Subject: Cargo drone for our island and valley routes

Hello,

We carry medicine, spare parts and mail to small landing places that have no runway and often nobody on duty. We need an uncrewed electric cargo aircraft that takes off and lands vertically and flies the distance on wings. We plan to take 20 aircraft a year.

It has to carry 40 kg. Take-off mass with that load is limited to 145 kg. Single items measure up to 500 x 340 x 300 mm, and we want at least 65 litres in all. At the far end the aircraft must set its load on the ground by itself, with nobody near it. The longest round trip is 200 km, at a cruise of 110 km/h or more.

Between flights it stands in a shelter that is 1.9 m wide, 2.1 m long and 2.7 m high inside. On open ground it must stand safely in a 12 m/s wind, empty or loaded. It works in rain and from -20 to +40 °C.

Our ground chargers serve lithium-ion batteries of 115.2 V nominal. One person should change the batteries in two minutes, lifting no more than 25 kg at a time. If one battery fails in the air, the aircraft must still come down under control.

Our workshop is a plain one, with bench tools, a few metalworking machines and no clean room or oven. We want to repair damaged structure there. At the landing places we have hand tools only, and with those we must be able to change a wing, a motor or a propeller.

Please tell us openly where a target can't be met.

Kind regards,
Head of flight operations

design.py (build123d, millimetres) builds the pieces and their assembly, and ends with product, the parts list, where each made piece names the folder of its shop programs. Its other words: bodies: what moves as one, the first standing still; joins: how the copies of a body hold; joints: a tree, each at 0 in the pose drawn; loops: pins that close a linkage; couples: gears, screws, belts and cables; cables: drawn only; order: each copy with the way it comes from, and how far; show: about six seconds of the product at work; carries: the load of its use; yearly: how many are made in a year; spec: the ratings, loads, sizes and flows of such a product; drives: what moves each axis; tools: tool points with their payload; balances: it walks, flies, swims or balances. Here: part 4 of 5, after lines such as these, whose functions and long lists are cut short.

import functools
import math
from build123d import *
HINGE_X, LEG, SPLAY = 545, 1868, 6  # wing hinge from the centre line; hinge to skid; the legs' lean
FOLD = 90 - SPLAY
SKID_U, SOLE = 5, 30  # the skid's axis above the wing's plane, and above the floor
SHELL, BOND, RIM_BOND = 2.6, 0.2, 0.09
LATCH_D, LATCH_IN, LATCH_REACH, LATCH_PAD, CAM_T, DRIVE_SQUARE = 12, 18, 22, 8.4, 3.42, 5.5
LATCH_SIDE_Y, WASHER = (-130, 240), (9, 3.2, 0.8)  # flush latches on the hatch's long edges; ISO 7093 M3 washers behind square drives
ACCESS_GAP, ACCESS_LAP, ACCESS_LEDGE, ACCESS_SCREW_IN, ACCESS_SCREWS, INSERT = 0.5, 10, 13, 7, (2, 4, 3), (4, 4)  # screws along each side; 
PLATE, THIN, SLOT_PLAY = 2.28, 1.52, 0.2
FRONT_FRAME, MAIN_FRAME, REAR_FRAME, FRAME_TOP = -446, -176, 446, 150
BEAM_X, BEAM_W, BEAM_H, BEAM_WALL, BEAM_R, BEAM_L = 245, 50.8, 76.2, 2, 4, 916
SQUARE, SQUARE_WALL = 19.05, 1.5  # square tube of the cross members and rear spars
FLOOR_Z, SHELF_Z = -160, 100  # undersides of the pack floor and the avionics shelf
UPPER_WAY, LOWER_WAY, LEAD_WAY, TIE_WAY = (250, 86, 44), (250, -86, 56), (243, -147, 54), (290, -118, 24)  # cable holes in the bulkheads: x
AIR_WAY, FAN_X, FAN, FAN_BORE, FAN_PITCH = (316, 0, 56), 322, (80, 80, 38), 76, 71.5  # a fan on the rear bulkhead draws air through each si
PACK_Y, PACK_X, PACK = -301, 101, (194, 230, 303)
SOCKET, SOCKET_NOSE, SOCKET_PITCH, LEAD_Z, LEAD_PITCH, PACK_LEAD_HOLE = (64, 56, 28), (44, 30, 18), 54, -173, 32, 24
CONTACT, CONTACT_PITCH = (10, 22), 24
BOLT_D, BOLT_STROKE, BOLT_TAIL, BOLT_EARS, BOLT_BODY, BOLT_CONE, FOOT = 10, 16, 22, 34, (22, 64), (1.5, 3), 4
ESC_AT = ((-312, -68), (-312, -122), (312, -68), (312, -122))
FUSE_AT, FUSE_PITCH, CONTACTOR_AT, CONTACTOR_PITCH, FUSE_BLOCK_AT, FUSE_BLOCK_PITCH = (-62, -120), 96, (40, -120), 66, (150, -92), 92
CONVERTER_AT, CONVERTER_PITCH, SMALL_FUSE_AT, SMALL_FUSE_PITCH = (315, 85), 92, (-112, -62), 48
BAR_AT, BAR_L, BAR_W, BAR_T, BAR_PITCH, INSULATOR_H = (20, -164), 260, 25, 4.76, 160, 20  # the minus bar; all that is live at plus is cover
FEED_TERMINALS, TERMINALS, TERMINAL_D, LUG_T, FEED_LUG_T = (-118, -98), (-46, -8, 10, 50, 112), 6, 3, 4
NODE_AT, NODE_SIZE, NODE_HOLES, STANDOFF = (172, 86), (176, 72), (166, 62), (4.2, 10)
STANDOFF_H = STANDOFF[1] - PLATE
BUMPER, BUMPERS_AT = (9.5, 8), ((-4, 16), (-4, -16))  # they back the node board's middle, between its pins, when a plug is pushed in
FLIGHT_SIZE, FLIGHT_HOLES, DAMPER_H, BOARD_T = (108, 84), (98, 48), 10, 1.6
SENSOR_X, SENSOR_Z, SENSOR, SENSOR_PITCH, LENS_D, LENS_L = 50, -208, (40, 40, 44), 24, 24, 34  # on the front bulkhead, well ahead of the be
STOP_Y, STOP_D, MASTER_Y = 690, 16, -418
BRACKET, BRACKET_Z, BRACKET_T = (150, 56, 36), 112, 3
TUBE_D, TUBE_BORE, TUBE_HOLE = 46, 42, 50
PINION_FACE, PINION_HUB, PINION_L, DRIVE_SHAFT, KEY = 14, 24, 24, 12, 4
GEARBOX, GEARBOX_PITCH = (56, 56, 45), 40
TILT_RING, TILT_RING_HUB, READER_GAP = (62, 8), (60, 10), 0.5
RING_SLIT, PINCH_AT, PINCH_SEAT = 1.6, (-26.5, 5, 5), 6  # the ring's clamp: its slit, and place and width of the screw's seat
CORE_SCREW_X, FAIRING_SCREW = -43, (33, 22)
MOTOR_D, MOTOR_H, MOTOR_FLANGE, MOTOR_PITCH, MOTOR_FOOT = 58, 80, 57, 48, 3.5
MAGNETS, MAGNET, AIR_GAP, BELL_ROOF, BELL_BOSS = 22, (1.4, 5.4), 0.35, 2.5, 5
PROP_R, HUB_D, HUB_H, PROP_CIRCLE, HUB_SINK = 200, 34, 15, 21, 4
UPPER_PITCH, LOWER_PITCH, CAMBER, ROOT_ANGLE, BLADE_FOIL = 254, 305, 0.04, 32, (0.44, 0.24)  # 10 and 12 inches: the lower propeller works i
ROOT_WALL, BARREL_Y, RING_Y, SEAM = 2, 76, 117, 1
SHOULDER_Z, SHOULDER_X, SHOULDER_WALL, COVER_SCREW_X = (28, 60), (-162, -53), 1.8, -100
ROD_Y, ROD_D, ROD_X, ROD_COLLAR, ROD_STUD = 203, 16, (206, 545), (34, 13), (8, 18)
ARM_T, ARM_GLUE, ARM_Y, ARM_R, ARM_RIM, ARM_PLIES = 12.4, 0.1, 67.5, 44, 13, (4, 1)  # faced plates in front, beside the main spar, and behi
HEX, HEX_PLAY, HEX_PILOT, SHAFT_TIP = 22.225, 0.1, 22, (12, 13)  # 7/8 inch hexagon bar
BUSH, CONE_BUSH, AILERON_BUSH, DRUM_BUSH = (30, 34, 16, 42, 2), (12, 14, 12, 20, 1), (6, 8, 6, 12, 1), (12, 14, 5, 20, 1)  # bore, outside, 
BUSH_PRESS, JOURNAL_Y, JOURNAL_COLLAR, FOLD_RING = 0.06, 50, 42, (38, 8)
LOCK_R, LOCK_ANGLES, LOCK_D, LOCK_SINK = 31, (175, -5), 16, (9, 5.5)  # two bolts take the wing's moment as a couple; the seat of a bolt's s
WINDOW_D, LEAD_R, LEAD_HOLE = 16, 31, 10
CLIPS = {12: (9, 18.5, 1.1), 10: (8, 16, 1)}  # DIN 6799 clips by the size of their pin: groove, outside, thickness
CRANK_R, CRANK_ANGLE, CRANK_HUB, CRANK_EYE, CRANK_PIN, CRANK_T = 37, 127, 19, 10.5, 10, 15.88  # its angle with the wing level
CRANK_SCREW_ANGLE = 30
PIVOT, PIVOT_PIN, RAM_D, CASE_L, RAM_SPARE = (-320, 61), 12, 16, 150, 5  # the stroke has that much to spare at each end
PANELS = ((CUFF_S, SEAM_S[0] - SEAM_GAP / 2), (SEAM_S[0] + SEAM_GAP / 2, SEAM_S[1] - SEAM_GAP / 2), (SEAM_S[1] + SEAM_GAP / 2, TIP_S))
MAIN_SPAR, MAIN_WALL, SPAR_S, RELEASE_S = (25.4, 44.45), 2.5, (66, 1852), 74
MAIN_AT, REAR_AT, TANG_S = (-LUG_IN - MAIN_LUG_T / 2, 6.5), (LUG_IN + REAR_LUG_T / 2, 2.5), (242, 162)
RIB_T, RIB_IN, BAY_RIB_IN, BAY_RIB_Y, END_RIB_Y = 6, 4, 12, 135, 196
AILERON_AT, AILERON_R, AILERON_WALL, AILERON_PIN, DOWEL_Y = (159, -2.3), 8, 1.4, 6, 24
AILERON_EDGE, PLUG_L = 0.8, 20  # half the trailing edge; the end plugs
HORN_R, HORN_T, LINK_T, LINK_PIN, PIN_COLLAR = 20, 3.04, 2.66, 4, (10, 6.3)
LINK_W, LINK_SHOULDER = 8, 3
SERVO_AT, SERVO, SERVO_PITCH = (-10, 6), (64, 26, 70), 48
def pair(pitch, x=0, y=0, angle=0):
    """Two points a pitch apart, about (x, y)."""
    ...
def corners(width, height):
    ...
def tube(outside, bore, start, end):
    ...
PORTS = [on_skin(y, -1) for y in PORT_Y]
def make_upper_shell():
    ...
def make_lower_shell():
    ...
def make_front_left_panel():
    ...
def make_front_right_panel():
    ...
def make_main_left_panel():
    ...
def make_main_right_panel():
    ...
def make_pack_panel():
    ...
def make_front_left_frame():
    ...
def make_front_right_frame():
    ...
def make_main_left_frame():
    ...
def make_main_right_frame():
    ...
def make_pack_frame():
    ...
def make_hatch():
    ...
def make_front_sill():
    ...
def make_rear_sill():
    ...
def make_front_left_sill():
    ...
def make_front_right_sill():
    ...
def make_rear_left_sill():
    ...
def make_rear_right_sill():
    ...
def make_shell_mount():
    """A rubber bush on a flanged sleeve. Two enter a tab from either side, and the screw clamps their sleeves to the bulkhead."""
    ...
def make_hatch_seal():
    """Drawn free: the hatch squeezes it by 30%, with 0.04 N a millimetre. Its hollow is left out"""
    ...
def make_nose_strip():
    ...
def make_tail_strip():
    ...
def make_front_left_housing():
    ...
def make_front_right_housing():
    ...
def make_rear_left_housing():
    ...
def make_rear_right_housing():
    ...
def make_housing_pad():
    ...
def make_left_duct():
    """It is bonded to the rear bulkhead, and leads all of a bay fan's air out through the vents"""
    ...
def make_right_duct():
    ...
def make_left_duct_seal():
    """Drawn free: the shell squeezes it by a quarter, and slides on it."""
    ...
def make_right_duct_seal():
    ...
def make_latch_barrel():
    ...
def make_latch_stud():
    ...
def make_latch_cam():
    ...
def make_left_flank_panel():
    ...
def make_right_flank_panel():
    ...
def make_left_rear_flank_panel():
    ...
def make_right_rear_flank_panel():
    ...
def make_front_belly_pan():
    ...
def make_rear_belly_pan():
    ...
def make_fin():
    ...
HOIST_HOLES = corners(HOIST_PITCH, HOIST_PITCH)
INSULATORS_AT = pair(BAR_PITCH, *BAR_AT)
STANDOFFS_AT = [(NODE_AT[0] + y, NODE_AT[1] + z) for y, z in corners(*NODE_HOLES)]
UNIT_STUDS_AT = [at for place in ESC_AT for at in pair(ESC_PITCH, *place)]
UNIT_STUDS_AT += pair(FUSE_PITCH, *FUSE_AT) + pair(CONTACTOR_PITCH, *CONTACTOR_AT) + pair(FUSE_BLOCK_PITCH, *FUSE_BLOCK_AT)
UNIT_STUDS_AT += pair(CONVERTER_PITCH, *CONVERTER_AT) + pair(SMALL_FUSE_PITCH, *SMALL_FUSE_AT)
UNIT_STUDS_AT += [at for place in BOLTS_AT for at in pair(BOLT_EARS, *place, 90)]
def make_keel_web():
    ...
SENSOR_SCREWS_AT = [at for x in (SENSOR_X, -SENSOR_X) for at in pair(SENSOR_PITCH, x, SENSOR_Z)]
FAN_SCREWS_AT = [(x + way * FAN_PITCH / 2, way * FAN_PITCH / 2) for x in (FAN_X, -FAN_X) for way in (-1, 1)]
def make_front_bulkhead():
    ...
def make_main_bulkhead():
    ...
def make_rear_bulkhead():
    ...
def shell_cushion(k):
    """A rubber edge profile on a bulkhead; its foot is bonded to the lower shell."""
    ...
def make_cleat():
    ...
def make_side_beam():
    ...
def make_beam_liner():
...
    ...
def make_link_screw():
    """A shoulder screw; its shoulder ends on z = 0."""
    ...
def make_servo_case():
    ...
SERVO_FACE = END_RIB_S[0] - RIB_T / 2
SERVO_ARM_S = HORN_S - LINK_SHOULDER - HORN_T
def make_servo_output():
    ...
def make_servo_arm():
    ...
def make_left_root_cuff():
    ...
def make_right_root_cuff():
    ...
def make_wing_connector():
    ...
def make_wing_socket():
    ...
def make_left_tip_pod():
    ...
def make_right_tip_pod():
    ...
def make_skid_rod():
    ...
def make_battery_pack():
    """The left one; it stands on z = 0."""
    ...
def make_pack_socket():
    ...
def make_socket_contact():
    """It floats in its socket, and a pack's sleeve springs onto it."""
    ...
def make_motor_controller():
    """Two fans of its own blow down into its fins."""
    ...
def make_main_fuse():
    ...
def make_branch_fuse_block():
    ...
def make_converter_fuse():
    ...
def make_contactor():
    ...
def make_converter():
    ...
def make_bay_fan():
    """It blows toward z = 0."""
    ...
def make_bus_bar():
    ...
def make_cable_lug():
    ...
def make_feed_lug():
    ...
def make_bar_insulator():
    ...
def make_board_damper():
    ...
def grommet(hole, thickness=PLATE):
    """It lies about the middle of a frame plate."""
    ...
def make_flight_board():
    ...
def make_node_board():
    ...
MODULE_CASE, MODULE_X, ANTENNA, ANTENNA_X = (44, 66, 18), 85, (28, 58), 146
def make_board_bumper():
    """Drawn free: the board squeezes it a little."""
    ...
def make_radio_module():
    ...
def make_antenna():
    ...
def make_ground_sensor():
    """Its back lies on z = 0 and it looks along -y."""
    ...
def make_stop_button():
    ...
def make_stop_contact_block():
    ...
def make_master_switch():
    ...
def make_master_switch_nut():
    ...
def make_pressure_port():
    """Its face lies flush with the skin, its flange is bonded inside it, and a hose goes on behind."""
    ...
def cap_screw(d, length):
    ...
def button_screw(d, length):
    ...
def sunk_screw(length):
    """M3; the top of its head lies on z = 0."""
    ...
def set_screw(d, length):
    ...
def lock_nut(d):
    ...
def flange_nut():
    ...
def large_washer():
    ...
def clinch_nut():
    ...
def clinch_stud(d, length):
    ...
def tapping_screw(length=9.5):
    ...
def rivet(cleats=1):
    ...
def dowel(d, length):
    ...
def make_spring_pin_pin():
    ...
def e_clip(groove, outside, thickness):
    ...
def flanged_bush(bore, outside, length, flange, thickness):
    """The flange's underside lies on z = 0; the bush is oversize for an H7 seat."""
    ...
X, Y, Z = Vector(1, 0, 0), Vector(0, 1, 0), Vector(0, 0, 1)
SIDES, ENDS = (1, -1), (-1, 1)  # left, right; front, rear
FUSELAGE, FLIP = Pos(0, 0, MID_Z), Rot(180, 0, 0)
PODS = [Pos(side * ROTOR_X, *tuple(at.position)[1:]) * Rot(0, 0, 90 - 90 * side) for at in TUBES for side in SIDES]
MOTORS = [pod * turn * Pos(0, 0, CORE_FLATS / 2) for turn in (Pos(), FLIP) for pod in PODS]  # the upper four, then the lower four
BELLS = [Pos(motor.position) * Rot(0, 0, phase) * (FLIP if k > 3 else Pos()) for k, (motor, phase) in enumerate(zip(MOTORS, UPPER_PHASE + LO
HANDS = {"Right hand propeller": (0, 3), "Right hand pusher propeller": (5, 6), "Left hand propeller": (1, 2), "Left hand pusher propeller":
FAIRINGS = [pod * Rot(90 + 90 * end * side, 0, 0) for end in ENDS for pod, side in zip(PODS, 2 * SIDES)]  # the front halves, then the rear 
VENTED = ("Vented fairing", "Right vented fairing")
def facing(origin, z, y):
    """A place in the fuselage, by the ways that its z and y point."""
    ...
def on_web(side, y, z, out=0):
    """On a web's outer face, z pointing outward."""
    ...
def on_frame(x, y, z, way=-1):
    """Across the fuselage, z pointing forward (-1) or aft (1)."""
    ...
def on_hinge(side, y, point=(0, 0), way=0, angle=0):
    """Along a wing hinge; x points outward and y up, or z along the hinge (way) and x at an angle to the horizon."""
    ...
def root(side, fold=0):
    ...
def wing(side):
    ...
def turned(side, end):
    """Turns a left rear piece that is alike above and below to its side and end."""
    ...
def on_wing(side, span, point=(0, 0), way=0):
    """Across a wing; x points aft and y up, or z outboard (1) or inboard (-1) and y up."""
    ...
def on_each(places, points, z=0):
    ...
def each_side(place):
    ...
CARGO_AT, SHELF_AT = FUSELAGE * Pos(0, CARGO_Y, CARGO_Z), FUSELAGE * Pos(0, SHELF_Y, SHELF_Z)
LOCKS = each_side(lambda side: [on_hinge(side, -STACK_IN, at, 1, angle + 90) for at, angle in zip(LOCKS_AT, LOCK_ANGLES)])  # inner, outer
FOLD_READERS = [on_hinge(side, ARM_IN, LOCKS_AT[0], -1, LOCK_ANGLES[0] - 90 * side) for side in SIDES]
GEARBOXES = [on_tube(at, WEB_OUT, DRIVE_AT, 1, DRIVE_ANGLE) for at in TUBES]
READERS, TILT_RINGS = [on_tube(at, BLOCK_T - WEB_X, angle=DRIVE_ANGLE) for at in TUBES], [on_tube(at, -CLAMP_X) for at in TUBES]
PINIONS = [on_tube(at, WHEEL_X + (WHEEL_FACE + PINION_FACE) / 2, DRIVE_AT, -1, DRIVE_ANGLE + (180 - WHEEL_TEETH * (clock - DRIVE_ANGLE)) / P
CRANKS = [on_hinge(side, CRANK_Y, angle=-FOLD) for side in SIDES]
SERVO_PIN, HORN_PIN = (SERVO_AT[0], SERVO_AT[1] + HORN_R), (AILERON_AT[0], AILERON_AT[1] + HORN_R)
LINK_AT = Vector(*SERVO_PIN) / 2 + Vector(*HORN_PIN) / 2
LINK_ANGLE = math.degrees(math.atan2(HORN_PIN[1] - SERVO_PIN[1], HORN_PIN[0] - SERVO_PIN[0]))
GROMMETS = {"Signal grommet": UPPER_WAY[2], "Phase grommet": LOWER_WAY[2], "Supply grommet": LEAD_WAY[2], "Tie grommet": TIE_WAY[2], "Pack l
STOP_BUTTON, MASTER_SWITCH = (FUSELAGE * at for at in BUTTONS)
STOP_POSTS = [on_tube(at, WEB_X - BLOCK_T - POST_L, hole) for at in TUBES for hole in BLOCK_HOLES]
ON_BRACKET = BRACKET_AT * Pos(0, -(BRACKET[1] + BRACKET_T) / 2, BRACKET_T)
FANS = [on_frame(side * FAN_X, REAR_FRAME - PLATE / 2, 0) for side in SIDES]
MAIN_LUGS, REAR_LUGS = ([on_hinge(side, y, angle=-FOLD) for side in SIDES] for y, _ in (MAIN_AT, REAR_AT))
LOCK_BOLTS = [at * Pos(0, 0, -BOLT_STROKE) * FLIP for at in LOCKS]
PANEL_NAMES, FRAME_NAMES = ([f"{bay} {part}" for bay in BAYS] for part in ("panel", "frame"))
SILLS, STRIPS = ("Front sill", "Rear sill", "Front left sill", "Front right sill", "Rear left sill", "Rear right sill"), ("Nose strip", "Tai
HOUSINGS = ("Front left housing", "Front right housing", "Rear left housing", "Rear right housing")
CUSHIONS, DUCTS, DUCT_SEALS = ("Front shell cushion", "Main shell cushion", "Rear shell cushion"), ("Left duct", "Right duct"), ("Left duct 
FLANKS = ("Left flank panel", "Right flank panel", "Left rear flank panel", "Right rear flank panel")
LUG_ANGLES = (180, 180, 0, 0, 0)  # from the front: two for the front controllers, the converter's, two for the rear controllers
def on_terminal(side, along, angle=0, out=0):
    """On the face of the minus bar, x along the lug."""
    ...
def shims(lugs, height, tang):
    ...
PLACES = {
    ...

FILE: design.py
    "Pinion set screw, thread lock": [at * Pos(0, -PINION_HUB / 2, PINION_SCREW_Z) * Rot(90, 0, 0) for at in PINIONS],
    "Gearbox screw, thread lock": on_each(GEARBOXES, corners(GEARBOX_PITCH, GEARBOX_PITCH), GEARBOX[2]),
    "Stop post": STOP_POSTS,
    "Stop buffer": STOP_POSTS,
    "Tilt encoder ring": TILT_RINGS,
    "Pinch screw, thread lock": [at * PINCH for at in TILT_RINGS],
    "Tilt encoder reader": READERS,
    "Tilt reader screw, thread lock": on_each(READERS, GEARBOX_SCREWS_AT[:2], READER_FOOT),

    "Pod core": [pod * Rot(0, 90, 0) for pod in PODS],
    "Core screw, thread lock": on_each([pod * Rot(angle, 0, 0) for pod in PODS for angle in range(0, 360, 90)], [(CORE_SCREW_X, 0)], TUBE_D / 2),
    "Pod fairing": FAIRINGS[:4],
    **{name: FAIRINGS[4 + k::2] for k, name in enumerate(VENTED)},
    "Fairing screw, thread lock": [at * Pos(*FAIRING_HOLES[0], -FAIRING_SEAT) * FLIP for at in FAIRINGS],
    "Motor base": MOTORS,
    "Motor stator": MOTORS,
    "Motor bell": BELLS,
    "Motor screw, thread lock": on_each(MOTORS, MOTOR_HOLES, MOTOR_FOOT),
    **{name: [BELLS[k] * Pos(0, 0, MOTOR_H) for k in rotors] for name, rotors in HANDS.items()},
    "Propeller screw, thread lock": on_each(BELLS, PROP_HOLES, MOTOR_H + HUB_H - HUB_SINK),

    "Hinge arm": each_side(lambda side: [on_hinge(side, y) for y in ARMS_Y]),
    "Arm tie": each_side(lambda side: [on_hinge(side, 0, at, 1) for at in TIES_AT]),

    "Arm locating screw, thread lock": [on_hinge(side, -ARM_Y, (BEAM_AT[0], ARM_LOW)) * Rot(90, 0, 0) for side in SIDES],
    "Hinge grommet": [on_hinge(side, ARM_Y, LEAD_AT, 1) for side in SIDES],
    "Hinge bush": each_side(lambda side: [on_hinge(side, end * ARM_OUT, way=end) for end in ENDS]),
    "Hinge journal": each_side(lambda side: [on_hinge(side, 0, way=end, angle=-FOLD) for end in ENDS]),
    "Hinge shaft": [on_hinge(side, 0, angle=-FOLD) for side in SIDES],
    "Fold crank": CRANKS,
    "Crank set screw, thread lock": [at * Rot(0, 0, CRANK_SCREW_ANGLE) * Pos(HEX / 2 + 8, 0) * Rot(0, 90, 0) for at in CRANKS],
    "Main lug": MAIN_LUGS,
    "Rear lug": REAR_LUGS,
    "Main shim": shims(MAIN_LUGS, MAIN_AT[1], MAIN_TANG),
    "Rear shim": shims(REAR_LUGS, REAR_AT[1], REAR_TANG),
    "Fold actuator case": [on_hinge(side, CRANK_Y, PIVOT, -1, RAM_ANGLE) for side in SIDES],
    "Fold actuator ram": [on_hinge(side, CRANK_Y, CRANK_DOWN, -1, RAM_ANGLE) for side in SIDES],
    "Pivot pin": [on_hinge(side, -PIVOT_GRIP / 2, PIVOT, -1) for side in SIDES],
    "Pivot clip": [on_hinge(side, PIVOT_GRIP / 2 + 0.125, PIVOT, 1, -90) for side in SIDES],
    "Crank pin": [on_hinge(side, CRANK_Y + CLEVIS_W / 2, CRANK_DOWN, 1) for side in SIDES],
    "Crank clip": [on_hinge(side, CRANK_Y - CLEVIS_W / 2 - 0.125, CRANK_DOWN, -1, 180) for side in SIDES],
    "Lock actuator": LOCKS,
    "Lock rod": LOCKS,
    "Wing lock bolt": LOCK_BOLTS,
    "Lock bolt screw, thread lock": on_each(LOCK_BOLTS, [(0, 0)], LOCK_L - LOCK_SINK[1]),
    "Lock screw, thread lock": on_each(LOCKS, pair(BOLT_EARS), FOOT),
    "Fold encoder ring": [on_hinge(side, JOURNAL_Y + 0.5, way=1) for side in SIDES],
    "Fold encoder reader": FOLD_READERS,
    "Fold reader screw, thread lock": on_each(FOLD_READERS, pair(BOLT_EARS), FOOT),
    "Front ring": [wing(side) * turned(side, -1) for side in SIDES],
    "Rear ring": [wing(side) * turned(side, 1) for side in SIDES],
    "Root cone": each_side(lambda side: [root(side) * turned(side, end) for end in ENDS]),
    "Cone bush": each_side(lambda side: [on_hinge(side, end * (RING_Y + 0.2 + CONE_BUSH[4]), way=-end) for end in ENDS]),
    "Support rod": each_side(lambda side: [facing((0, end * ROD_Y, 0), X * side, Z) for end in ENDS]),
    "Rod collar": each_side(lambda side: [facing((side * (BEAM_X - BEAM_W / 2), end * ROD_Y, 0), X * side, Z) for end in ENDS]),
    "Shoulder cover": [root(side) * Rot(0, 0, 90 - 90 * side) for side in SIDES],
    "Root belly": [root(side) * Rot(0, 0, 90 - 90 * side) for side in SIDES],
    "Cover screw, thread lock": each_side(lambda side: on_each([root(side)], pair(2 * ARM_Y, side * COVER_SCREW_X, 0, 90), SHOULDER_Z[1])),
    "Belly screw, thread lock": each_side(lambda side: on_each([root(side) * FLIP], pair(2 * ARM_Y, angle=90), BELLY_SEAT)),

    "Main spar": [wing(side) * Pos(0, *MAIN_AT) * Rot(0, 0, 90 - 90 * side) for side in SIDES],
    "Rear spar": [wing(side) * Pos(0, *REAR_AT) * Rot(0, 0, 90 - 90 * side) for side in SIDES],
    "Release screw, thread lock": [wing(side) * Pos(side * RELEASE_S, MAIN_AT[0], MAIN_AT[1] + MAIN_SPAR[1] / 2) for side in SIDES],
    "Rear release screw, thread lock": [wing(side) * Pos(side * RELEASE_S, REAR_AT[0], REAR_AT[1] + SQUARE / 2) for side in SIDES],
    "Left root cuff": [wing(1)],
    "Right root cuff": [wing(-1)],
    **{name: [on_wing(side, 0, (CONNECTOR_Y, 0), 1) for side in SIDES] for name in ("Wing connector", "Wing socket")},
    "Left tip pod": [wing(1)],
    "Right tip pod": [wing(-1)],
    "Skid rod": [wing(side) * Pos(side * LEG, 0, SKID_U) * Rot(-90, 0, 0) for side in SIDES],
    **{name: [wing(side) * Pos(side * sum(panel) / 2, 0, 0) for side in SIDES] for name, panel in zip(("Root skin", "Middle skin", "Tip skin"), PANELS)},
    "End rib": [on_wing(side, END_RIB_S[0]) for side in SIDES],
    "Left closing rib": [on_wing(1, END_RIB_S[1])],
    "Right closing rib": [on_wing(-1, END_RIB_S[1])],
    "Bay rib": each_side(lambda side: [on_wing(side, span) for span in BAY_RIB_S]),
    **{name: [on_wing(side, sum(PANELS[1]) / 2) for side in SIDES] for name in ("Nose core", "Main core", "Cove web")},
    "Aileron": [on_wing(side, sum(AILERON_S) / 2, AILERON_AT) for side in SIDES],
    "Aileron plug": each_side(lambda side: [on_wing(side, span + way * PLUG_L / 2, AILERON_AT) for span, way in zip(PLUGS_S, SIDES)]),
    "Aileron horn": [on_wing(side, HORN_S + HORN_T / 2, AILERON_AT) for side in SIDES],
    "Horn dowel": [on_wing(side, HORN_S, tuple(Vector(*AILERON_AT) + Vector(*DOWEL_AT))[:2], 1) for side in SIDES],
    "Aileron pin": each_side(lambda side: [on_wing(side, HORN_S, AILERON_AT, 1), on_wing(side, PLUGS_S[1], AILERON_AT, -1)]),
    "Aileron bush": each_side(lambda side: [on_wing(side, span + way * RIB_T / 2, AILERON_AT, way) for span, way in zip(END_RIB_S, SIDES)]),
    "Servo case": [on_wing(side, SERVO_FACE, SERVO_AT, 1) for side in SIDES],
    "Servo screw, thread lock": each_side(lambda side: [on_wing(side, SERVO_FACE + RIB_T, hole, 1) for hole in SERVO_HOLES]),
    "Servo output": [on_wing(side, SERVO_ARM_S, SERVO_AT, 1) for side in SIDES],
    "Servo arm": [on_wing(side, SERVO_ARM_S, SERVO_AT, 1) for side in SIDES],
    "Servo arm washer": [on_wing(side, SERVO_ARM_S + HORN_T, SERVO_AT, 1) for side in SIDES],
    "Servo arm screw, thread lock": [on_wing(side, SERVO_ARM_S + HORN_T + WASHER[2], SERVO_AT, 1) for side in SIDES],
    "Aileron link": [on_wing(side, LINK_S, tuple(LINK_AT)[:2]) * Rot(0, 0, LINK_ANGLE) for side in SIDES],
    "Link screw, thread lock": each_side(lambda side: [on_wing(side, HORN_S - LINK_SHOULDER, SERVO_PIN, 1), on_wing(side, HORN_S, HORN_PIN, -1)]),

    "Battery pack": [FUSELAGE * Pos(side * PACK_X, PACK_Y, FLOOR_Z + THIN) * Rot(0, 0, 90 - 90 * side) for side in SIDES],
    "Pack socket": on_each([FUSELAGE], [(side * PACK_X, PACK_Y) for side in SIDES], FLOOR_Z),
    "Socket contact": on_each([FUSELAGE * Pos(side * PACK_X, PACK_Y, FLOOR_Z) for side in SIDES], pair(CONTACT_PITCH), SOCKET_NOSE[2]),
    "Socket screw, thread lock": on_each([FUSELAGE * Pos(0, PACK_Y)], SOCKET_SCREWS_AT, FLOOR_Z + THIN),
    "Motor controller": each_side(lambda side: [on_web(side, *at) for at in ESC_AT]),
    "Main fuse": [on_web(side, *FUSE_AT) for side in SIDES],
    "Converter fuse": [on_web(side, *SMALL_FUSE_AT) for side in SIDES],
    "Branch fuse block": [on_web(side, *FUSE_BLOCK_AT) for side in SIDES],
    "Contactor": [on_web(side, *CONTACTOR_AT) for side in SIDES],
    "Converter": [on_web(side, *CONVERTER_AT) for side in SIDES],
    "Unit stud": each_side(lambda side: [on_web(side, *at, -PLATE) for at in UNIT_STUDS_AT]),
    "Unit nut": each_side(lambda side: [on_web(side, *at, FOOT) for at in UNIT_STUDS_AT]),
    "Insulator stud": each_side(lambda side: [on_web(side, *at, -PLATE) for at in INSULATORS_AT]),
    "Bar insulator": each_side(lambda side: [on_web(side, *at) for at in INSULATORS_AT]),
    "Bus bar": [on_web(side, *BAR_AT, INSULATOR_H) * Rot(0, 0, 90 - 90 * side) for side in SIDES],
    "Bar screw, thread lock": each_side(lambda side: [on_web(side, *at, INSULATOR_H + BAR_T) for at in INSULATORS_AT]),
    "Terminal stud": each_side(lambda side: [on_terminal(side, along, out=-BAR_T) for along in FEED_TERMINALS + TERMINALS]),
    "Feed lug": [on_terminal(side, FEED_TERMINALS[0], 180) for side in SIDES],
    "Cable lug": each_side(lambda side: [on_terminal(side, *lug_at) for lug_at in zip(TERMINALS, LUG_ANGLES)]),
    "Terminal nut": each_side(lambda side: [on_terminal(side, along, out=out) for row, out in ((FEED_TERMINALS, FEED_LUG_T), (TERMINALS, LUG_T)) for along in row]),
    "Bay fan": FANS,
    "Fan nut": [on_frame(x, REAR_FRAME + PLATE / 2, z, 1) for x, z in FAN_SCREWS_AT],
    "Fan screw, thread lock": [on_frame(x, REAR_FRAME - PLATE / 2 - FAN[2], z) for x, z in FAN_SCREWS_AT],
    "Board standoff": each_side(lambda side: [on_web(side, *at, -PLATE) for at in STANDOFFS_AT]),
    "Board bumper": on_each([on_web(side, *NODE_AT) for side in SIDES], BUMPERS_AT),
    "Node board": [on_web(side, *NODE_AT, STANDOFF_H) for side in SIDES],
    "Node board screw": each_side(lambda side: [on_web(side, *at, STANDOFF_H + BOARD_T) for at in STANDOFFS_AT]),
    "Board damper": on_each([SHELF_AT], corners(*FLIGHT_HOLES), THIN),
    "Damper nut": on_each([SHELF_AT * FLIP], corners(*FLIGHT_HOLES)),
    "Flight board": [SHELF_AT * Pos(0, 0, THIN + DAMPER_H)],
    "Flight board screw": on_each([SHELF_AT], corners(*FLIGHT_HOLES), THIN + DAMPER_H + BOARD_T),
    "Satellite receiver": [SHELF_AT * Pos(MODULE_X, 0, THIN)],
    "Datalink radio": [SHELF_AT * Pos(-MODULE_X, 0, THIN)],
    "Antenna": on_each([SHELF_AT], [(side * ANTENNA_X, 0) for side in SIDES], THIN),
    "Heading antenna": [ON_BRACKET * Pos(BRACKET[0] / 4, 0)],
    "Air data module": [ON_BRACKET * Pos(-BRACKET[0] / 5, 0) * Rot(0, 0, 90)],
    "Pressure port": [FUSELAGE * at for at in PORTS],
    "Lidar": [on_frame(SENSOR_X, FRONT_FRAME - PLATE / 2, SENSOR_Z)],
    "Camera": [on_frame(-SENSOR_X, FRONT_FRAME - PLATE / 2, SENSOR_Z)],
    "Sensor screw, nylon patch": [on_frame(x, FRONT_FRAME + PLATE / 2, z, 1) for x, z in SENSOR_SCREWS_AT],
    "Master switch": [MASTER_SWITCH],
    "Master switch nut": [MASTER_SWITCH],
    "Stop button": [STOP_BUTTON],
    "Stop button gasket": [STOP_BUTTON],
    "Stop contact block": [STOP_BUTTON],
}
AT = {f"{name}-{k}": at for name, places in PLACES.items() for k, at in enumerate(places, 1)}


def placed(name, piece):
    return [at * piece for at in PLACES[name]]


if __name__ == "__main__":
    assembly = Compound(children=[
        *placed("Upper shell", make_upper_shell()),  # Upper shell
        *placed("Lower shell", make_lower_shell()),  # Lower shell
        *placed("Hatch", make_hatch()),  # Hatch
        *placed("Hatch seal", make_hatch_seal()),  # Hatch seal
        *placed("Front sill", make_front_sill()),  # Front sill
        *placed("Rear sill", make_rear_sill()),  # Rear sill
        *placed("Front left sill", make_front_left_sill()),  # Front left sill
        *placed("Front right sill", make_front_right_sill()),  # Front right sill
        *placed("Rear left sill", make_rear_left_sill()),  # Rear left sill
        *placed("Rear right sill", make_rear_right_sill()),  # Rear right sill
        *placed("Nose strip", make_nose_strip()),  # Nose strip
        *placed("Tail strip", make_tail_strip()),  # Tail strip
        *placed("Front left housing", make_front_left_housing()),  # Front left housing
        *placed("Front right housing", make_front_right_housing()),  # Front right housing
        *placed("Rear left housing", make_rear_left_housing()),  # Rear left housing
        *placed("Rear right housing", make_rear_right_housing()),  # Rear right housing
        *placed("Housing pad", make_housing_pad()),  # Housing pad
        *placed("Front shell cushion", shell_cushion(0)),  # Front shell cushion
        *placed("Main shell cushion", shell_cushion(1)),  # Main shell cushion
        *placed("Rear shell cushion", shell_cushion(2)),  # Rear shell cushion
        *placed("Left duct", make_left_duct()),  # Left duct
        *placed("Right duct", make_right_duct()),  # Right duct
        *placed("Left duct seal", make_left_duct_seal()),  # Left duct seal
        *placed("Right duct seal", make_right_duct_seal()),  # Right duct seal
        *placed("Front left panel", make_front_left_panel()),  # Front left panel
        *placed("Front right panel", make_front_right_panel()),  # Front right panel
        *placed("Main left panel", make_main_left_panel()),  # Main left panel
        *placed("Main right panel", make_main_right_panel()),  # Main right panel
        *placed("Pack panel", make_pack_panel()),  # Pack panel
        *placed("Front left frame", make_front_left_frame()),  # Front left frame
        *placed("Front right frame", make_front_right_frame()),  # Front right frame
        *placed("Main left frame", make_main_left_frame()),  # Main left frame
        *placed("Main right frame", make_main_right_frame()),  # Main right frame
        *placed("Pack frame", make_pack_frame()),  # Pack frame
        *placed("Panel insert", tube(INSERT[0], 3, -INSERT[1], 0)),  # Panel insert
        *placed("Panel screw, thread lock", sunk_screw(8)),  # Panel screw, thread lock
        *placed("Shell nut", clinch_nut()),  # Shell nut
        *placed("Shell mount", make_shell_mount()),  # Shell mount
        *placed("Shell screw, thread lock", button_screw(4, 20)),  # Shell screw, thread lock
        *placed("Left flank panel", make_left_flank_panel()),  # Left flank panel
        *placed("Right flank panel", make_right_flank_panel()),  # Right flank panel
        *placed("Left rear flank panel", make_left_rear_flank_panel()),  # Left rear flank panel
        *placed("Right rear flank panel", make_right_rear_flank_panel()),  # Right rear flank panel
        *placed("Front belly pan", make_front_belly_pan()),  # Front belly pan
        *placed("Rear belly pan", make_rear_belly_pan()),  # Rear belly pan
        *placed("Fin", make_fin()),  # Fin
        *placed("Fin screw", tapping_screw()),  # Fin screw
        *placed("Latch barrel", make_latch_barrel()),  # Latch barrel
        *placed("Latch stud", make_latch_stud()),  # Latch stud
        *placed("Latch cam", make_latch_cam()),  # Latch cam
        *placed("Cam washer", large_washer()),  # Cam washer
        *placed("Cam screw, thread lock", button_screw(3, 6)),  # Cam screw, thread lock
        *placed("Keel web", make_keel_web()),  # Keel web
        *placed("Front bulkhead", make_front_bulkhead()),  # Front bulkhead
        *placed("Main bulkhead", make_main_bulkhead()),  # Main bulkhead
        *placed("Rear bulkhead", make_rear_bulkhead()),  # Rear bulkhead
        *placed("Cleat", make_cleat()),  # Cleat
        *placed("Web rivet", rivet()),  # Web rivet
        *placed("Bulkhead rivet", rivet()),  # Bulkhead rivet
        *placed("Long bulkhead rivet", rivet(2)),  # Long bulkhead rivet
        *placed("Signal grommet", grommet(UPPER_WAY[2])),  # Signal grommet
        *placed("Phase grommet", grommet(LOWER_WAY[2])),  # Phase grommet
        *placed("Supply grommet", grommet(LEAD_WAY[2])),  # Supply grommet
        *placed("Tie grommet", grommet(TIE_WAY[2])),  # Tie grommet
        *placed("Pack lead grommet", grommet(PACK_LEAD_HOLE)),  # Pack lead grommet
        *placed("Side beam", make_side_beam()),  # Side beam
        *placed("Beam liner", make_beam_liner()),  # Beam liner
        *placed("Beam collar", make_beam_collar()),  # Beam collar
        *placed("Wing yoke", make_wing_yoke()),  # Wing yoke
        *placed("Cross member", make_cross_member()),  # Cross member
        *placed("Pack floor", make_pack_floor()),  # Pack floor
        *placed("Avionics shelf", make_avionics_shelf()),  # Avionics shelf
        *placed("Nose bracket", make_nose_bracket()),  # Nose bracket
        *placed("Pack rail", make_pack_rail()),  # Pack rail
        *placed("Rail screw", tapping_screw()),  # Rail screw
        *placed("Box guide", make_box_guide()),  # Box guide
        *placed("Guide screw", tapping_screw()),  # Guide screw
        *placed("Cargo tub", make_cargo_tub()),  # Cargo tub
        *placed("Cargo end wall", make_cargo_end_wall()),  # Cargo end wall
        *placed("Cargo strap", make_cargo_strap()),  # Cargo strap
        *placed("Cargo rim trim", make_cargo_rim_trim()),  # Cargo rim trim
        *placed("Pan screw", tapping_screw(16)),  # Pan screw
        *placed("Bolt actuator", make_bolt_actuator()),  # Bolt actuator
        *placed("Catch bolt", make_catch_bolt()),  # Catch bolt
        *placed("Hoist drum", make_hoist_drum()),  # Hoist drum
        *placed("Drum hub", make_drum_hub()),  # Drum hub
        *placed("Drum pin", make_spring_pin_pin()),  # Drum pin
        *placed("Hoist cord", make_hoist_cord()),  # Hoist cord
        *placed("Drum axle", make_drum_axle()),  # Drum axle
        *placed("Drum bush", flanged_bush(*DRUM_BUSH)),  # Drum bush
        *placed("Hoist gearbox", make_hoist_gearbox()),  # Hoist gearbox
        *placed("Hoist gearbox shaft", make_hoist_gearbox_shaft()),  # Hoist gearbox shaft
        *placed("Hoist screw, thread lock", button_screw(4, 10)),  # Hoist screw, thread lock
        *placed("Cross tube", make_cross_tube()),  # Cross tube
        *placed("Window liner", make_window_liner()),  # Window liner
        *placed("Bearing block", make_bearing_block()),  # Bearing block
        *placed("Block screw, thread lock", button_screw(6, 12)),  # Block screw, thread lock
        *placed("Stop screw, thread lock", button_screw(6, 20)),  # Stop screw, thread lock
        *placed("Tilt bearing outer ring", make_tilt_bearing_outer_ring()),  # Tilt bearing outer ring
        *placed("Tilt bearing inner ring", make_tilt_bearing_inner_ring()),  # Tilt bearing inner ring
        *placed("Bearing sleeve", make_bearing_sleeve()),  # Bearing sleeve
        *placed("Tilt wheel", make_tilt_wheel()),  # Tilt wheel
        *placed("Wheel screw, thread lock", button_screw(5, 8)),  # Wheel screw, thread lock
        *placed("Tilt gearbox", make_tilt_gearbox()),  # Tilt gearbox
        *placed("Tilt gearbox shaft", make_tilt_gearbox_shaft()),  # Tilt gearbox shaft
        *placed("Tilt pinion", make_tilt_pinion()),  # Tilt pinion
        *placed("Pinion set screw, thread lock", set_screw(4, 6)),  # Pinion set screw, thread lock
        *placed("Gearbox screw, thread lock", cap_screw(5, 55)),  # Gearbox screw, thread lock
        *placed("Stop post", make_stop_post()),  # Stop post
        *placed("Stop buffer", make_stop_buffer()),  # Stop buffer
        *placed("Tilt encoder ring", make_tilt_encoder_ring()),  # Tilt encoder ring
        *placed("Pinch screw, thread lock", cap_screw(3, 12)),  # Pinch screw, thread lock
        *placed("Tilt encoder reader", make_tilt_encoder_reader()),  # Tilt encoder reader
        *placed("Tilt reader screw, thread lock", button_screw(5, 20)),  # Tilt reader screw, thread lock
        *placed("Pod core", make_pod_core()),  # Pod core
        *placed("Core screw, thread lock", button_screw(4, 6)),  # Core screw, thread lock
        *placed("Pod fairing", make_pod_fairing()),  # Pod fairing
        *placed("Vented fairing", make_vented_fairing()),  # Vented fairing
        *placed("Right vented fairing", make_right_vented_fairing()),  # Right vented fairing
        *placed("Fairing screw, thread lock", cap_screw(3, 12)),  # Fairing screw, thread lock
        *placed("Motor base", make_motor_base()),  # Motor base
        *placed("Motor stator", make_motor_stator()),  # Motor stator
        *placed("Motor bell", make_motor_bell()),  # Motor bell
        *placed("Motor screw, thread lock", cap_screw(4, 10)),  # Motor screw, thread lock
        *placed("Right hand propeller", make_right_hand_propeller()),  # Right hand propeller
        *placed("Left hand propeller", make_left_hand_propeller()),  # Left hand propeller
        *placed("Right hand pusher propeller", make_right_hand_pusher_propeller()),  # Right hand pusher propeller
        *placed("Left hand pusher propeller", make_left_hand_pusher_propeller()),  # Left hand pusher propeller
        *placed("Propeller screw, thread lock", cap_screw(4, 16)),  # Propeller screw, thread lock
        *placed("Hinge arm", make_hinge_arm()),  # Hinge arm
        *placed("Arm tie", make_arm_tie()),  # Arm tie
        *placed("Arm locating screw, thread lock", button_screw(4, 16)),  # Arm locating screw, thread lock
        *placed("Hinge grommet", grommet(LEAD_HOLE, ARM_T)),  # Hinge grommet
        *placed("Hinge bush", flanged_bush(*BUSH)),  # Hinge bush
        *placed("Hinge journal", make_hinge_journal()),  # Hinge journal
        *placed("Hinge shaft", make_hinge_shaft()),  # Hinge shaft
        *placed("Fold crank", make_fold_crank()),  # Fold crank
        *placed("Crank set screw, thread lock", set_screw(4, 8)),  # Crank set screw, thread lock

        *placed("Main lug", make_main_lug()),  # Main lug
        *placed("Rear lug", make_rear_lug()),  # Rear lug
        *placed("Main shim", make_main_shim()),  # Main shim
        *placed("Rear shim", make_rear_shim()),  # Rear shim
        *placed("Fold actuator case", make_fold_actuator_case()),  # Fold actuator case
        *placed("Fold actuator ram", make_fold_actuator_ram()),  # Fold actuator ram
        *placed("Pivot pin", make_pivot_pin()),  # Pivot pin
        *placed("Pivot clip", e_clip(*CLIPS[PIVOT_PIN])),  # Pivot clip
        *placed("Crank pin", make_crank_pin()),  # Crank pin
        *placed("Crank clip", e_clip(*CLIPS[CRANK_PIN])),  # Crank clip
        *placed("Lock actuator", make_bolt_actuator()),  # Lock actuator
        *placed("Lock rod", make_lock_rod()),  # Lock rod
        *placed("Wing lock bolt", make_wing_lock_bolt()),  # Wing lock bolt
        *placed("Lock bolt screw, thread lock", cap_screw(5, 55)),  # Lock bolt screw, thread lock
        *placed("Lock screw, thread lock", cap_screw(4, 10)),  # Lock screw, thread lock
        *placed("Fold encoder ring", make_fold_encoder_ring()),  # Fold encoder ring
        *placed("Fold encoder reader", make_fold_encoder_reader()),  # Fold encoder reader
        *placed("Fold reader screw, thread lock", cap_screw(4, 10)),  # Fold reader screw, thread lock
        *placed("Front ring", make_front_ring()),  # Front ring
        *placed("Rear ring", make_rear_ring()),  # Rear ring
        *placed("Root cone", make_root_cone()),  # Root cone
        *placed("Cone bush", flanged_bush(*CONE_BUSH)),  # Cone bush
        *placed("Support rod", make_support_rod()),  # Support rod
        *placed("Rod collar", make_rod_collar()),  # Rod collar
        *placed("Shoulder cover", make_shoulder_cover()),  # Shoulder cover
        *placed("Root belly", make_root_belly()),  # Root belly
        *placed("Cover screw, thread lock", button_screw(3, 8)),  # Cover screw, thread lock
        *placed("Belly screw, thread lock", button_screw(3, 10)),  # Belly screw, thread lock
        *placed("Main spar", make_main_spar()),  # Main spar
        *placed("Rear spar", make_rear_spar()),  # Rear spar
        *placed("Release screw, thread lock", button_screw(6, 16)),  # Release screw, thread lock
        *placed("Rear release screw, thread lock", button_screw(6, 20)),  # Rear release screw, thread lock
        *placed("Left root cuff", make_left_root_cuff()),  # Left root cuff
        *placed("Right root cuff", make_right_root_cuff()),  # Right root cuff
        *placed("Wing connector", make_wing_connector()),  # Wing connector
        *placed("Wing socket", make_wing_socket()),  # Wing socket
        *placed("Left tip pod", make_left_tip_pod()),  # Left tip pod
        *placed("Right tip pod", make_right_tip_pod()),  # Right tip pod
        *placed("Skid rod", make_skid_rod()),  # Skid rod
        *placed("Root skin", make_root_skin()),  # Root skin
        *placed("Middle skin", make_middle_skin()),  # Middle skin
        *placed("Tip skin", make_tip_skin()),  # Tip skin
        *placed("End rib", make_end_rib()),  # End rib
        *placed("Left closing rib", make_left_closing_rib()),  # Left closing rib
        *placed("Right closing rib", make_right_closing_rib()),  # Right closing rib
        *placed("Bay rib", make_bay_rib()),  # Bay rib
        *placed("Nose core", make_nose_core()),  # Nose core
        *placed("Main core", make_main_core()),  # Main core
        *placed("Cove web", make_cove_web()),  # Cove web
        *placed("Aileron", make_aileron()),  # Aileron
        *placed("Aileron plug", make_aileron_plug()),  # Aileron plug
        *placed("Aileron horn", make_aileron_horn()),  # Aileron horn
        *placed("Horn dowel", dowel(3, 12)),  # Horn dowel
        *placed("Aileron pin", make_aileron_pin()),  # Aileron pin
        *placed("Aileron bush", flanged_bush(*AILERON_BUSH)),  # Aileron bush
        *placed("Servo case", make_servo_case()),  # Servo case
        *placed("Servo screw, thread lock", cap_screw(3, 12)),  # Servo screw, thread lock
        *placed("Servo output", make_servo_output()),  # Servo output
        *placed("Servo arm", make_servo_arm()),  # Servo arm
        *placed("Servo arm washer", large_washer()),  # Servo arm washer
        *placed("Servo arm screw, thread lock", button_screw(3, 6)),  # Servo arm screw, thread lock
        *placed("Aileron link", make_aileron_link()),  # Aileron link
        *placed("Link screw, thread lock", make_link_screw()),  # Link screw, thread lock
        *placed("Battery pack", make_battery_pack()),  # Battery pack
        *placed("Pack socket", make_pack_socket()),  # Pack socket
        *placed("Socket contact", make_socket_contact()),  # Socket contact
        *placed("Socket screw, thread lock", button_screw(3, 8)),  # Socket screw, thread lock
        *placed("Motor controller", make_motor_controller()),  # Motor controller
        *placed("Main fuse", make_main_fuse()),  # Main fuse
        *placed("Converter fuse", make_converter_fuse()),  # Converter fuse
        *placed("Branch fuse block", make_branch_fuse_block()),  # Branch fuse block
        *placed("Contactor", make_contactor()),  # Contactor
        *placed("Converter", make_converter()),  # Converter
        *placed("Unit stud", clinch_stud(4, 12)),  # Unit stud
        *placed("Unit nut", lock_nut(4)),  # Unit nut
        *placed("Insulator stud", clinch_stud(5, 8)),  # Insulator stud
        *placed("Bar insulator", make_bar_insulator()),  # Bar insulator
        *placed("Bus bar", make_bus_bar()),  # Bus bar
        *placed("Bar screw, thread lock", button_screw(5, 12)),  # Bar screw, thread lock
        *placed("Terminal stud", clinch_stud(6, 16)),  # Terminal stud
        *placed("Feed lug", make_feed_lug()),  # Feed lug
        *placed("Cable lug", make_cable_lug()),  # Cable lug
        *placed("Terminal nut", flange_nut()),  # Terminal nut
        *placed("Bay fan", make_bay_fan()),  # Bay fan
        *placed("Fan nut", clinch_nut()),  # Fan nut
        *placed("Fan screw, thread lock", cap_screw(4, 45)),  # Fan screw, thread lock
        *placed("Board standoff", tube(STANDOFF[0], 3, 0, STANDOFF[1])),  # Board standoff
        *placed("Board bumper", make_board_bumper()),  # Board bumper
        *placed("Node board", make_node_board()),  # Node board
        *placed("Node board screw", button_screw(3, 6)),  # Node board screw
        *placed("Board damper", make_board_damper()),  # Board damper
        *placed("Damper nut", lock_nut(3)),  # Damper nut
        *placed("Flight board", make_flight_board()),  # Flight board
        *placed("Flight board screw", button_screw(3, 6)),  # Flight board screw
        *placed("Satellite receiver", make_radio_module()),  # Satellite receiver
        *placed("Datalink radio", make_radio_module()),  # Datalink radio
        *placed("Antenna", make_antenna()),  # Antenna
        *placed("Heading antenna", make_antenna()),  # Heading antenna
        *placed("Air data module", make_radio_module()),  # Air data module
        *placed("Pressure port", make_pressure_port()),  # Pressure port
        *placed("Lidar", make_ground_sensor()),  # Lidar
        *placed("Camera", make_ground_sensor()),  # Camera
        *placed("Sensor screw, nylon patch", button_screw(4, 8)),  # Sensor screw, nylon patch
        *placed("Master switch", make_master_switch()),  # Master switch
        *placed("Master switch nut", make_master_switch_nut()),  # Master switch nut
        *placed("Stop button", make_stop_button()),  # Stop button
        *placed("Stop button gasket", tube(22, STOP_D, -0.2, 0.8)),  # Stop button gasket
        *placed("Stop contact block", make_stop_contact_block()),  # Stop contact block
    ])


# ---------------------------------------------------------------- pieces

WHITE, GREY, WING_GREY, CARBON, BLACK = "#f0f0ee paint", "#c0c4c8 paint", "#a0a5ac paint", "#2b2b2b plastic", "black plastic"
SHEET, BAR, SECTION, STRONG, STAINLESS = "aluminium 5052-H32", "aluminium 6061-T6", "aluminium 6063-T6", "aluminium 7075-T6", "stainless steel 303"
MOTOR = (f"brushless outrunner motor {MOTOR_D} x {MOTOR_H}, 158 rpm a volt, up to 135 V, 200 A peak, 14000 rpm, open for through-flow, class 200 winding, N45UH magnets, "
         "with Hall sensors, thermistor and a plug-in lead")
HOIST_UNIT = "brushless worm gear motor 24 V 80 W, 100:1, self-locking, with encoder and CAN driver"
GEAR_MOTOR = "brushless worm gear motor 24 V 150 W, 150:1, self-locking, with CAN driver"
ACTUATOR = "linear actuator 24 V 200 W 7.5 kN, 20:1 planetary gear, self-locking lead screw Tr16 x 4, stroke 60, with CAN driver"
CATCH = "bolt actuator 24 V 8 W, gear motor and self-locking lead screw, bolt 10, stroke 16, with end switches and CAN driver"
WING_LOCK = "bolt actuator 24 V 8 W, gear motor and self-locking lead screw, rod 10 tapped M5, stroke 16, with end switches and CAN driver"
WING_CONNECTOR, LATCH = "keyed blind-mate six-pole connector 14, floating, 24 V 7.5 A", "quarter-turn latch 12, slotted, with detent"
PACK_CONNECTOR = "blind-mate battery connector 150 V 500 A, 850 A peak, keyed, with two pilot and three signal contacts"
SERVO_UNIT = "brushless servo actuator 24 V 6 N m with position encoder, CAN"
THIN_BEARING = "thin section bearing 50 x 65 x 7, radial, 6.1 kN"
TILT_ENCODER, FOLD_ENCODER = (f"absolute magnetic ring encoder, bore {bore}, 5 V, CAN" for bore in (TUBE_D, BUSH[0]))
PITCH = {3: 0.5, 4: 0.7, 5: 0.8, 6: 1, 16: 1}


def made(material, finish, *names):
    return {name: {"folder": name.lower().replace(" ", "_"), "material": material, "finish": finish} for name in names}


def standard(size, *names):
    return {name: {"bought": size} for name in names}


def unit(name, finish, material, grams, *threads):
    return {"bought": name, "finish": finish, "material": material, "grams": grams, "threads": [thread for listed in threads for thread in listed]}


def tapped(d, start, end, points=((0, 0),), male=False):
    return [{"male": male, "d": d, "pitch": PITCH[d], "from": [x, y, start], "to": [x, y, end]} for x, y in points]


PIECES = {
    **made("ASA", WHITE, "Upper shell", "Lower shell"),
    **made("PA12", WHITE, *PANEL_NAMES),
    **made("ASA", "#dcdddd paint", "Hatch"),
    **made("PA12", WHITE, *FLANKS, "Front belly pan", "Rear belly pan", "Pod fairing", *VENTED, "Front ring", "Rear ring", "Root cone", "Shoulder cover", "Root belly"),
    **made("PA12", GREY, "Fin"),
    **made("PA12", WING_GREY, "Left root cuff", "Right root cuff", "Left tip pod", "Right tip pod"),
    **made(SHEET, WING_GREY, "Root skin", "Middle skin", "Tip skin"),
    **made(SECTION, "#8d9299 paint", "Aileron"),
    **made(SHEET, "aluminium", "Cargo tub", "Cargo end wall", "Cargo strap"),
    **made(BAR, "aluminium", "Keel web", "Front bulkhead", "Main bulkhead", "Rear bulkhead", "Beam collar", "Beam liner", "Pack floor", "Avionics shelf", "Rear spar", "Bearing block", "Bearing sleeve",
           "Hoist drum", "Drum hub"),
    **made(SECTION, "aluminium", "Cleat", "Cross member", "Cove web"),
    **made(STRONG, "aluminium", "Side beam", "Wing yoke", "Arm tie", "Tilt wheel", "Stop post", "Pod core", "Hinge arm", "Hinge journal", "Hinge shaft", "Main lug", "Rear lug", "Fold crank",
           "Main spar", "Aileron horn", "Servo arm"),
    **made("alloy steel 42CrMo4", "blackened steel", "Tilt pinion"),
    **made("stainless steel 420", "stainless steel", "Pivot pin", "Crank pin", "Wing lock bolt"),
    **made(STAINLESS, "stainless steel", "Aileron pin", "Drum axle"),
    **made("stainless steel 304", "stainless steel", "Latch cam", "Aileron link"),
    **made("PA12", "#d8d8d4 plastic", "Pack rail", "Box guide", "Nose bracket", "Aileron plug", "Left closing rib", "Right closing rib", *SILLS, *HOUSINGS, *DUCTS, *FRAME_NAMES),
    **made("plywood", "birch", "End rib", "Bay rib"),
    **made("copper", "tin", "Bus bar"),
    **made("FR4", "green plastic", "Flight board", "Node board"),

    **standard("TAPPING 2.9x9.5", "Fin screw", "Rail screw", "Guide screw"),
    **standard("TAPPING 2.9x16", "Pan screw"),
    **standard("RIVET 4x3.78", "Web rivet", "Bulkhead rivet"),
    **standard("RIVET 4x5.28", "Long bulkhead rivet"),
    **standard("ISO7380 M3x6", "Cam screw, thread lock", "Servo arm screw, thread lock", "Node board screw", "Flight board screw"),
    **standard("ISO7380 M3x8", "Cover screw, thread lock", "Socket screw, thread lock"),
    **standard("ISO7380 M3x10", "Belly screw, thread lock"),
    **standard("ISO7380 M4x6", "Core screw, thread lock"),
    **standard("ISO7380 M4x8", "Sensor screw, nylon patch"),
    **standard("ISO7380 M4x10", "Hoist screw, thread lock"),
    **standard("ISO7380 M4x16", "Arm locating screw, thread lock"),
    **standard("ISO7380 M4x20", "Shell screw, thread lock"),
    **standard("ISO7380 M5x8", "Wheel screw, thread lock"),
    **standard("ISO7380 M5x12", "Bar screw, thread lock"),
    **standard("ISO7380 M5x20", "Tilt reader screw, thread lock"),
    **standard("ISO7380 M6x12", "Block screw, thread lock"),
    **standard("ISO7380 M6x16", "Release screw, thread lock"),
    **standard("ISO7380 M6x20", "Stop screw, thread lock", "Rear release screw, thread lock"),
    **standard("ISO10642 M3x8", "Panel screw, thread lock"),
    **standard("ISO4762 M3x12", "Pinch screw, thread lock", "Fairing screw, thread lock", "Servo screw, thread lock"),
    **standard("ISO4762 M4x10", "Motor screw, thread lock", "Lock screw, thread lock", "Fold reader screw, thread lock"),
    **standard("ISO4762 M4x16", "Propeller screw, thread lock"),
    **standard("ISO4762 M4x45", "Fan screw, thread lock"),
    **standard("ISO4762 M5x55", "Gearbox screw, thread lock", "Lock bolt screw, thread lock"),
    **standard("ISO4026 M4x6", "Pinion set screw, thread lock"),
    **standard("ISO4026 M4x8", "Crank set screw, thread lock"),
    **standard("ISO10511 M3", "Damper nut"),
    **standard("ISO10511 M4", "Unit nut"),
    **standard("INSERT M3x4", "Panel insert"),
    **standard("CLINCH M4", "Shell nut", "Fan nut"),
    **standard("STUD M6x16", "Terminal stud"),
    **standard("STUD M4x12", "Unit stud"),
    **standard("STUD M5x8", "Insulator stud"),
    **standard("STANDOFF M3x10", "Board standoff"),
    **standard("ISO2338 3x12", "Horn dowel"),
    **standard("DIN6799 9", "Pivot clip"),
    **standard("DIN6799 8", "Crank clip"),

    **{name: unit("large washer ISO7093 M3, 9 x 0.8", "zinc steel", "mild steel S235", 0.35) for name in ("Cam washer", "Servo arm washer")},
    "Terminal nut": unit("serrated flange nut DIN6923 M6", "zinc steel", "bolt steel 23MnB4", 3.8, tapped(6, 0, 6)),
    "Main shim": unit("laminated peel shim 0.5, cut to order", "aluminium", SHEET, 3.6),
    "Rear shim": unit("laminated peel shim 0.5, cut to order", "aluminium", SHEET, 1.4),
    "Nose core": unit("XPS foam core, 35 kg a cubic metre, cut by hot wire to order", "#b8cce0 plastic", "foam", 120),
    "Main core": unit("XPS foam core, 35 kg a cubic metre, cut by hot wire to order", "#b8cce0 plastic", "foam", 180),
    "Hatch seal": unit("self-adhesive hollow EPDM foam D seal 6 x 4", "black rubber", "foam", 15),
    **{name: unit("self-adhesive EPDM foam tape 6 x 4", "black rubber", "foam", 1) for name in DUCT_SEALS},
    **{name: unit("EPDM edge profile 10 x 8 for 2.3 mm sheet, 50 Shore A", "black rubber", "rubber EPDM", grams) for name, grams in zip(CUSHIONS, (75, 60, 70))},
    "Housing pad": unit("flat EPDM ring 60 x 76 x 4, 50 Shore A", "black rubber", "rubber EPDM", 8),
    "Shell mount": unit("half of a two-piece rubber mount 14 x 15.5 for a 10 mm hole, on a flanged sleeve for M4", "black rubber", "rubber EPDM", 1.5),
    "Nose strip": unit("PVC strip 22 x 2", "#e8e8e4 plastic", "PVC", 90),
    "Tail strip": unit("PVC strip 22 x 2", "#e8e8e4 plastic", "PVC", 105),
    "Cargo rim trim": unit("PVC edge trim for 1 mm sheet, 8 deep", BLACK, "PVC", 48),
    "Window liner": unit("rubber edge strip 4 x 1.2", "black rubber", "rubber EPDM", 0.8),
    "Rod collar": unit("one-piece clamp collar 16 x 34 x 13", "aluminium", BAR, 25),
    "Latch barrel": unit(LATCH, WHITE, "zinc", 4),
    "Latch stud": unit(LATCH, WHITE, "zinc", 3, tapped(3, CAM_T - 0.1, CAM_T - 7.1)),
    "Cross tube": unit("carbon fibre tube 46 x 42, with an insulating GRP ply 0.1 inside and outside, ground outside to h8, cut and drilled to order, cut edges sealed", CARBON, "carbon fibre", 510),
    "Support rod": unit("carbon fibre tube 16 x 12, with a bonded thread-forming stud M8", CARBON, "carbon fibre", 66,
                        [{"male": True, "d": ROD_STUD[0], "pitch": -1.25, "from": [0, 0, ROD_X[1]], "to": [0, 0, ROD_X[1] + ROD_STUD[1]]}]),
    "Skid rod": unit("pultruded carbon fibre rod 16, painted", "#9a9da0 paint", "carbon fibre", 490),
    "Tilt bearing outer ring": unit(THIN_BEARING, "steel", "bearing steel 100Cr6", 24),
    "Tilt bearing inner ring": unit(THIN_BEARING, "steel", "bearing steel 100Cr6", 28),
    "Tilt gearbox": unit(GEAR_MOTOR, "black paint", BAR, 820),
    "Tilt gearbox shaft": unit(GEAR_MOTOR, "steel", "steel C45", 60),
    "Hoist gearbox": unit(HOIST_UNIT, "black paint", BAR, 560, tapped(4, 0, 10, HOIST_HOLES)),
    "Hoist gearbox shaft": unit(HOIST_UNIT, "steel", "steel C45", 35),
    "Hoist cord": unit("braided Dyneema cord 1.5, breaking load 2.3 kN, 2.1 m long", "#d8d8d4 plastic", "HDPE", 3),
    "Drum pin": unit("slotted spring pin ISO 8752 4 x 30, heavy duty, 11.24 kN", "oiled spring steel", "spring steel", 1.77),
    "Drum bush": unit("flanged plain bush 12 x 14 x 5, flange 20, plastic", "#4a4a48 plastic", "acetal (POM)", 0.5),
    "Stop buffer": unit("rubber sleeve 11 x 15 x 15", "black rubber", "rubber NBR", 1),
    "Tilt encoder ring": unit(TILT_ENCODER, "steel", "stainless steel 430", 110,
                              [{"male": False, "d": 3, "pitch": PITCH[3], "from": [PINCH_AT[0], -RING_SLIT / 2, PINCH_AT[2]], "to": [PINCH_AT[0], -TILT_RING_HUB[1], PINCH_AT[2]]}]),
    "Tilt encoder reader": unit(TILT_ENCODER, BLACK, "PA6", 30),
    "Motor base": unit(MOTOR, WHITE, STRONG, 110),
    "Motor stator": unit(MOTOR, "copper", "electrical steel M270-35A", 770),
    "Motor bell": unit(MOTOR, WHITE, "mild steel S235", 312, tapped(4, MOTOR_H, MOTOR_H - BELL_BOSS, PROP_HOLES)),
    **{name: unit(f"three-blade carbon {name.lower()} {2 * PROP_R} x {LOWER_PITCH if 'pusher' in name else UPPER_PITCH}", CARBON, "carbon fibre", 85) for name in HANDS},
    "Hinge bush": unit("flanged plain bush 30 x 34 x 16, flange 42, plastic", "#4a4a48 plastic", "acetal (POM)", 6),
    "Cone bush": unit("flanged plain bush 12 x 14 x 12, flange 20, plastic", "#4a4a48 plastic", "acetal (POM)", 1),
    "Aileron bush": unit("flanged plain bush 6 x 8 x 6, flange 12, plastic", "#4a4a48 plastic", "acetal (POM)", 0.3),
    "Fold actuator case": unit(ACTUATOR, "black paint", BAR, 950),
    "Fold actuator ram": unit(ACTUATOR, "#3a3a3a paint", "stainless steel 304", 300),
    "Bolt actuator": unit(CATCH, "aluminium", BAR, 85),
    "Catch bolt": unit(CATCH, "steel", "stainless steel 420", 23),
    "Lock actuator": unit(WING_LOCK, "aluminium", BAR, 85),
    "Lock rod": unit(WING_LOCK, "steel", "stainless steel 420", 21, tapped(5, -BOLT_STROKE, LOCK_THREAD - BOLT_STROKE)),
    "Fold encoder ring": unit(FOLD_ENCODER, "steel", "stainless steel 430", 25),
    "Fold encoder reader": unit(FOLD_ENCODER, BLACK, "PA6", 12),
    "Servo case": unit(SERVO_UNIT, "black paint", BAR, 240, tapped(3, 0, -8, pair(SERVO_PITCH))),
    "Servo output": unit(SERVO_UNIT, "steel", "steel C45", 10, tapped(3, HORN_T - 0.1, HORN_T - 7.1)),
    "Wing connector": unit(WING_CONNECTOR, BLACK, "PA6", 7),
    "Wing socket": unit(WING_CONNECTOR.replace("connector", "socket"), BLACK, "PA6", 6),
    "Link screw, thread lock": unit("shoulder screw 4 x 3, M3, hardened and nickel-plated", "steel", "alloy steel 42CrMo4", 1, tapped(3, 0, -3, male=True)),
    "Battery pack": unit("lithium-ion battery pack 32S 115.2 V 40 Ah 450 A, 850 A peak, with protection, electronic main switch and precharge, balancer, thermistors, CAN monitor and two fans",
                         "#2f3a48 plastic", "PC", 20000),
    "Pack socket": unit(PACK_CONNECTOR, "#d0661c plastic", "PBT-GF30", 130, tapped(3, 0, -9, pair(SOCKET_PITCH))),
    "Socket contact": unit(PACK_CONNECTOR, "silver", "copper", 15),
    "Motor controller": unit("brushless motor controller ESC 150 V 200 A, CAN, with two fans of its own", "black paint", BAR, 330),
    "Main fuse": unit("fuse 150 V 630 A in covered holder", BLACK, "PBT-GF30", 110),
    "Converter fuse": unit("fuse 150 V 20 A in covered holder", BLACK, "PBT-GF30", 18),
    "Branch fuse block": unit("covered fuse block 150 V, four fuses 200 A and a tie fuse 400 A", BLACK, "PBT-GF30", 400),
    "Feed lug": unit("two-hole copper cable lug 95 mm2, M6", "copper", "copper", 55),
    "Cable lug": unit("copper cable lug 25 mm2, M6, bent 45 degrees", "copper", "copper", 12),
    "Contactor": unit("sealed contactor 150 V 500 A, 850 A peak, coil 24 V 6 W, with precharge and terminal cover", BLACK, "PBT-GF30", 330),
    "Converter": unit("DC-DC converter 70-140 V to 24 V 40 A, current-limited, with terminal cover", "aluminium", BAR, 320),
    "Bay fan": unit("fan 80 x 38, 24 V 20 W, 60 l/s", BLACK, "PBT-GF30", 190),
    "Bar insulator": unit("standoff insulator 16 x 20, two inserts M5", "#a02820 plastic", "bakelite", 9, tapped(5, 0, 7), tapped(5, INSULATOR_H, INSULATOR_H - 9)),
    "Board bumper": unit("self-adhesive rubber bumper 9.5 x 8, 70 Shore A", "black rubber", "rubber EPDM", 0.6),
    "Board damper": unit("silicone gel buffer mount 8 x 10 M3, 2 N/mm, stud and tapped hole", "black rubber", "silicone", 2, tapped(3, DAMPER_H, DAMPER_H - 5), tapped(3, 0, -6, male=True)),
    **{name: unit(f"rubber grommet for a {hole} mm hole, {hole} x {hole - 3}", "black rubber", "rubber EPDM", hole / 12) for name, hole in GROMMETS.items()},
    "Satellite receiver": unit("RTK GNSS receiver module for two antennas, with heading, 5 V 1.5 W", "aluminium", BAR, 55),
    "Datalink radio": unit("datalink radio module 5 V 4 W", "aluminium", BAR, 60),
    **{name: unit("helical antenna 28 x 58", BLACK, "ABS", 20) for name in ("Antenna", "Heading antenna")},
    "Air data module": unit("airspeed, static pressure and compass module, 5 V 0.5 W, CAN", BLACK, "ABS", 35),
    "Pressure port": unit("flush pressure port 6, for a hose 4 x 2.5", WHITE, BAR, 1),
    "Master switch": unit("sealed two-pole key switch 16, 24 V 3 A", WHITE, "zinc", 20, tapped(16, 0, -15, male=True)),
    "Master switch nut": unit("thin nut M16 x 1 for a panel switch", "steel", "brass C360", 3, tapped(16, -SHELL - 0.2, -SHELL - 3.2)),
    "Lidar": unit("lidar altimeter 5 V 1 W", BLACK, "ABS", 60, tapped(4, 0, 8, pair(SENSOR_PITCH))),
    "Camera": unit("landing camera 5 V 2 W", BLACK, "ABS", 70, tapped(4, 0, 8, pair(SENSOR_PITCH))),
    "Stop button": unit("emergency stop button 16, two break contacts, 24 V 3 A", "#c0281e plastic", "PA6", 14, tapped(16, 0, -22, male=True)),
    "Stop button gasket": unit("flat rubber washer 16 x 22 x 1", "black rubber", "rubber EPDM", 0.2),
    "Stop contact block": unit("nut and contact block for a stop button 16", BLACK, "PA6", 16, tapped(16, -SHELL - 0.1, -22)),
}


# ---------------------------------------------------------------- bodies and joints

def copies(*names):
    return [f"{name}-{k + 1}" for name in names for k in range(len(PLACES[name]))]


def share(index, count, *names):
    """One of so many equal shares of the copies of these pieces."""
    return [copy for name in names for copy in copies(name)[index * len(PLACES[name]) // count:(index + 1) * len(PLACES[name]) // count]]


def xyz(vector):
    return [round(value, 7) for value in Vector(vector)]


def point(at, *local):
    return (at * Pos(*local)).position


def z_of(at):
    return at.z_axis.direction


def joint(name, kind, on, at, axis=None, span=None, **more):
    """A joint named as the body that it moves."""
    return {"name": name, "type": kind, "on": on, "moves": name, "at": xyz(at.position), "axis": xyz(axis or z_of(at)), **({"range": list(span)} if span else {}), **more}


def drive(name, by, rated, peak, speed):
    return {"joint": name, "by": by, "rated": rated, "peak": peak, "speed": speed}


def joined(kind, first, second):
    """Joins each copy of one list with its share of a longer list."""
    return [[first[k * len(first) // len(second)], copy, kind] for k, copy in enumerate(second)]


SIDE_NAMES, END_NAMES = ("left", "right"), ("front", "rear")
ROTORS = [f"{end} {side} {level} rotor" for level in ("upper", "lower") for end in END_NAMES for side in SIDE_NAMES]
PROPELLERS = {k: copy for name, rotors in HANDS.items() for k, copy in zip(rotors, copies(name))}
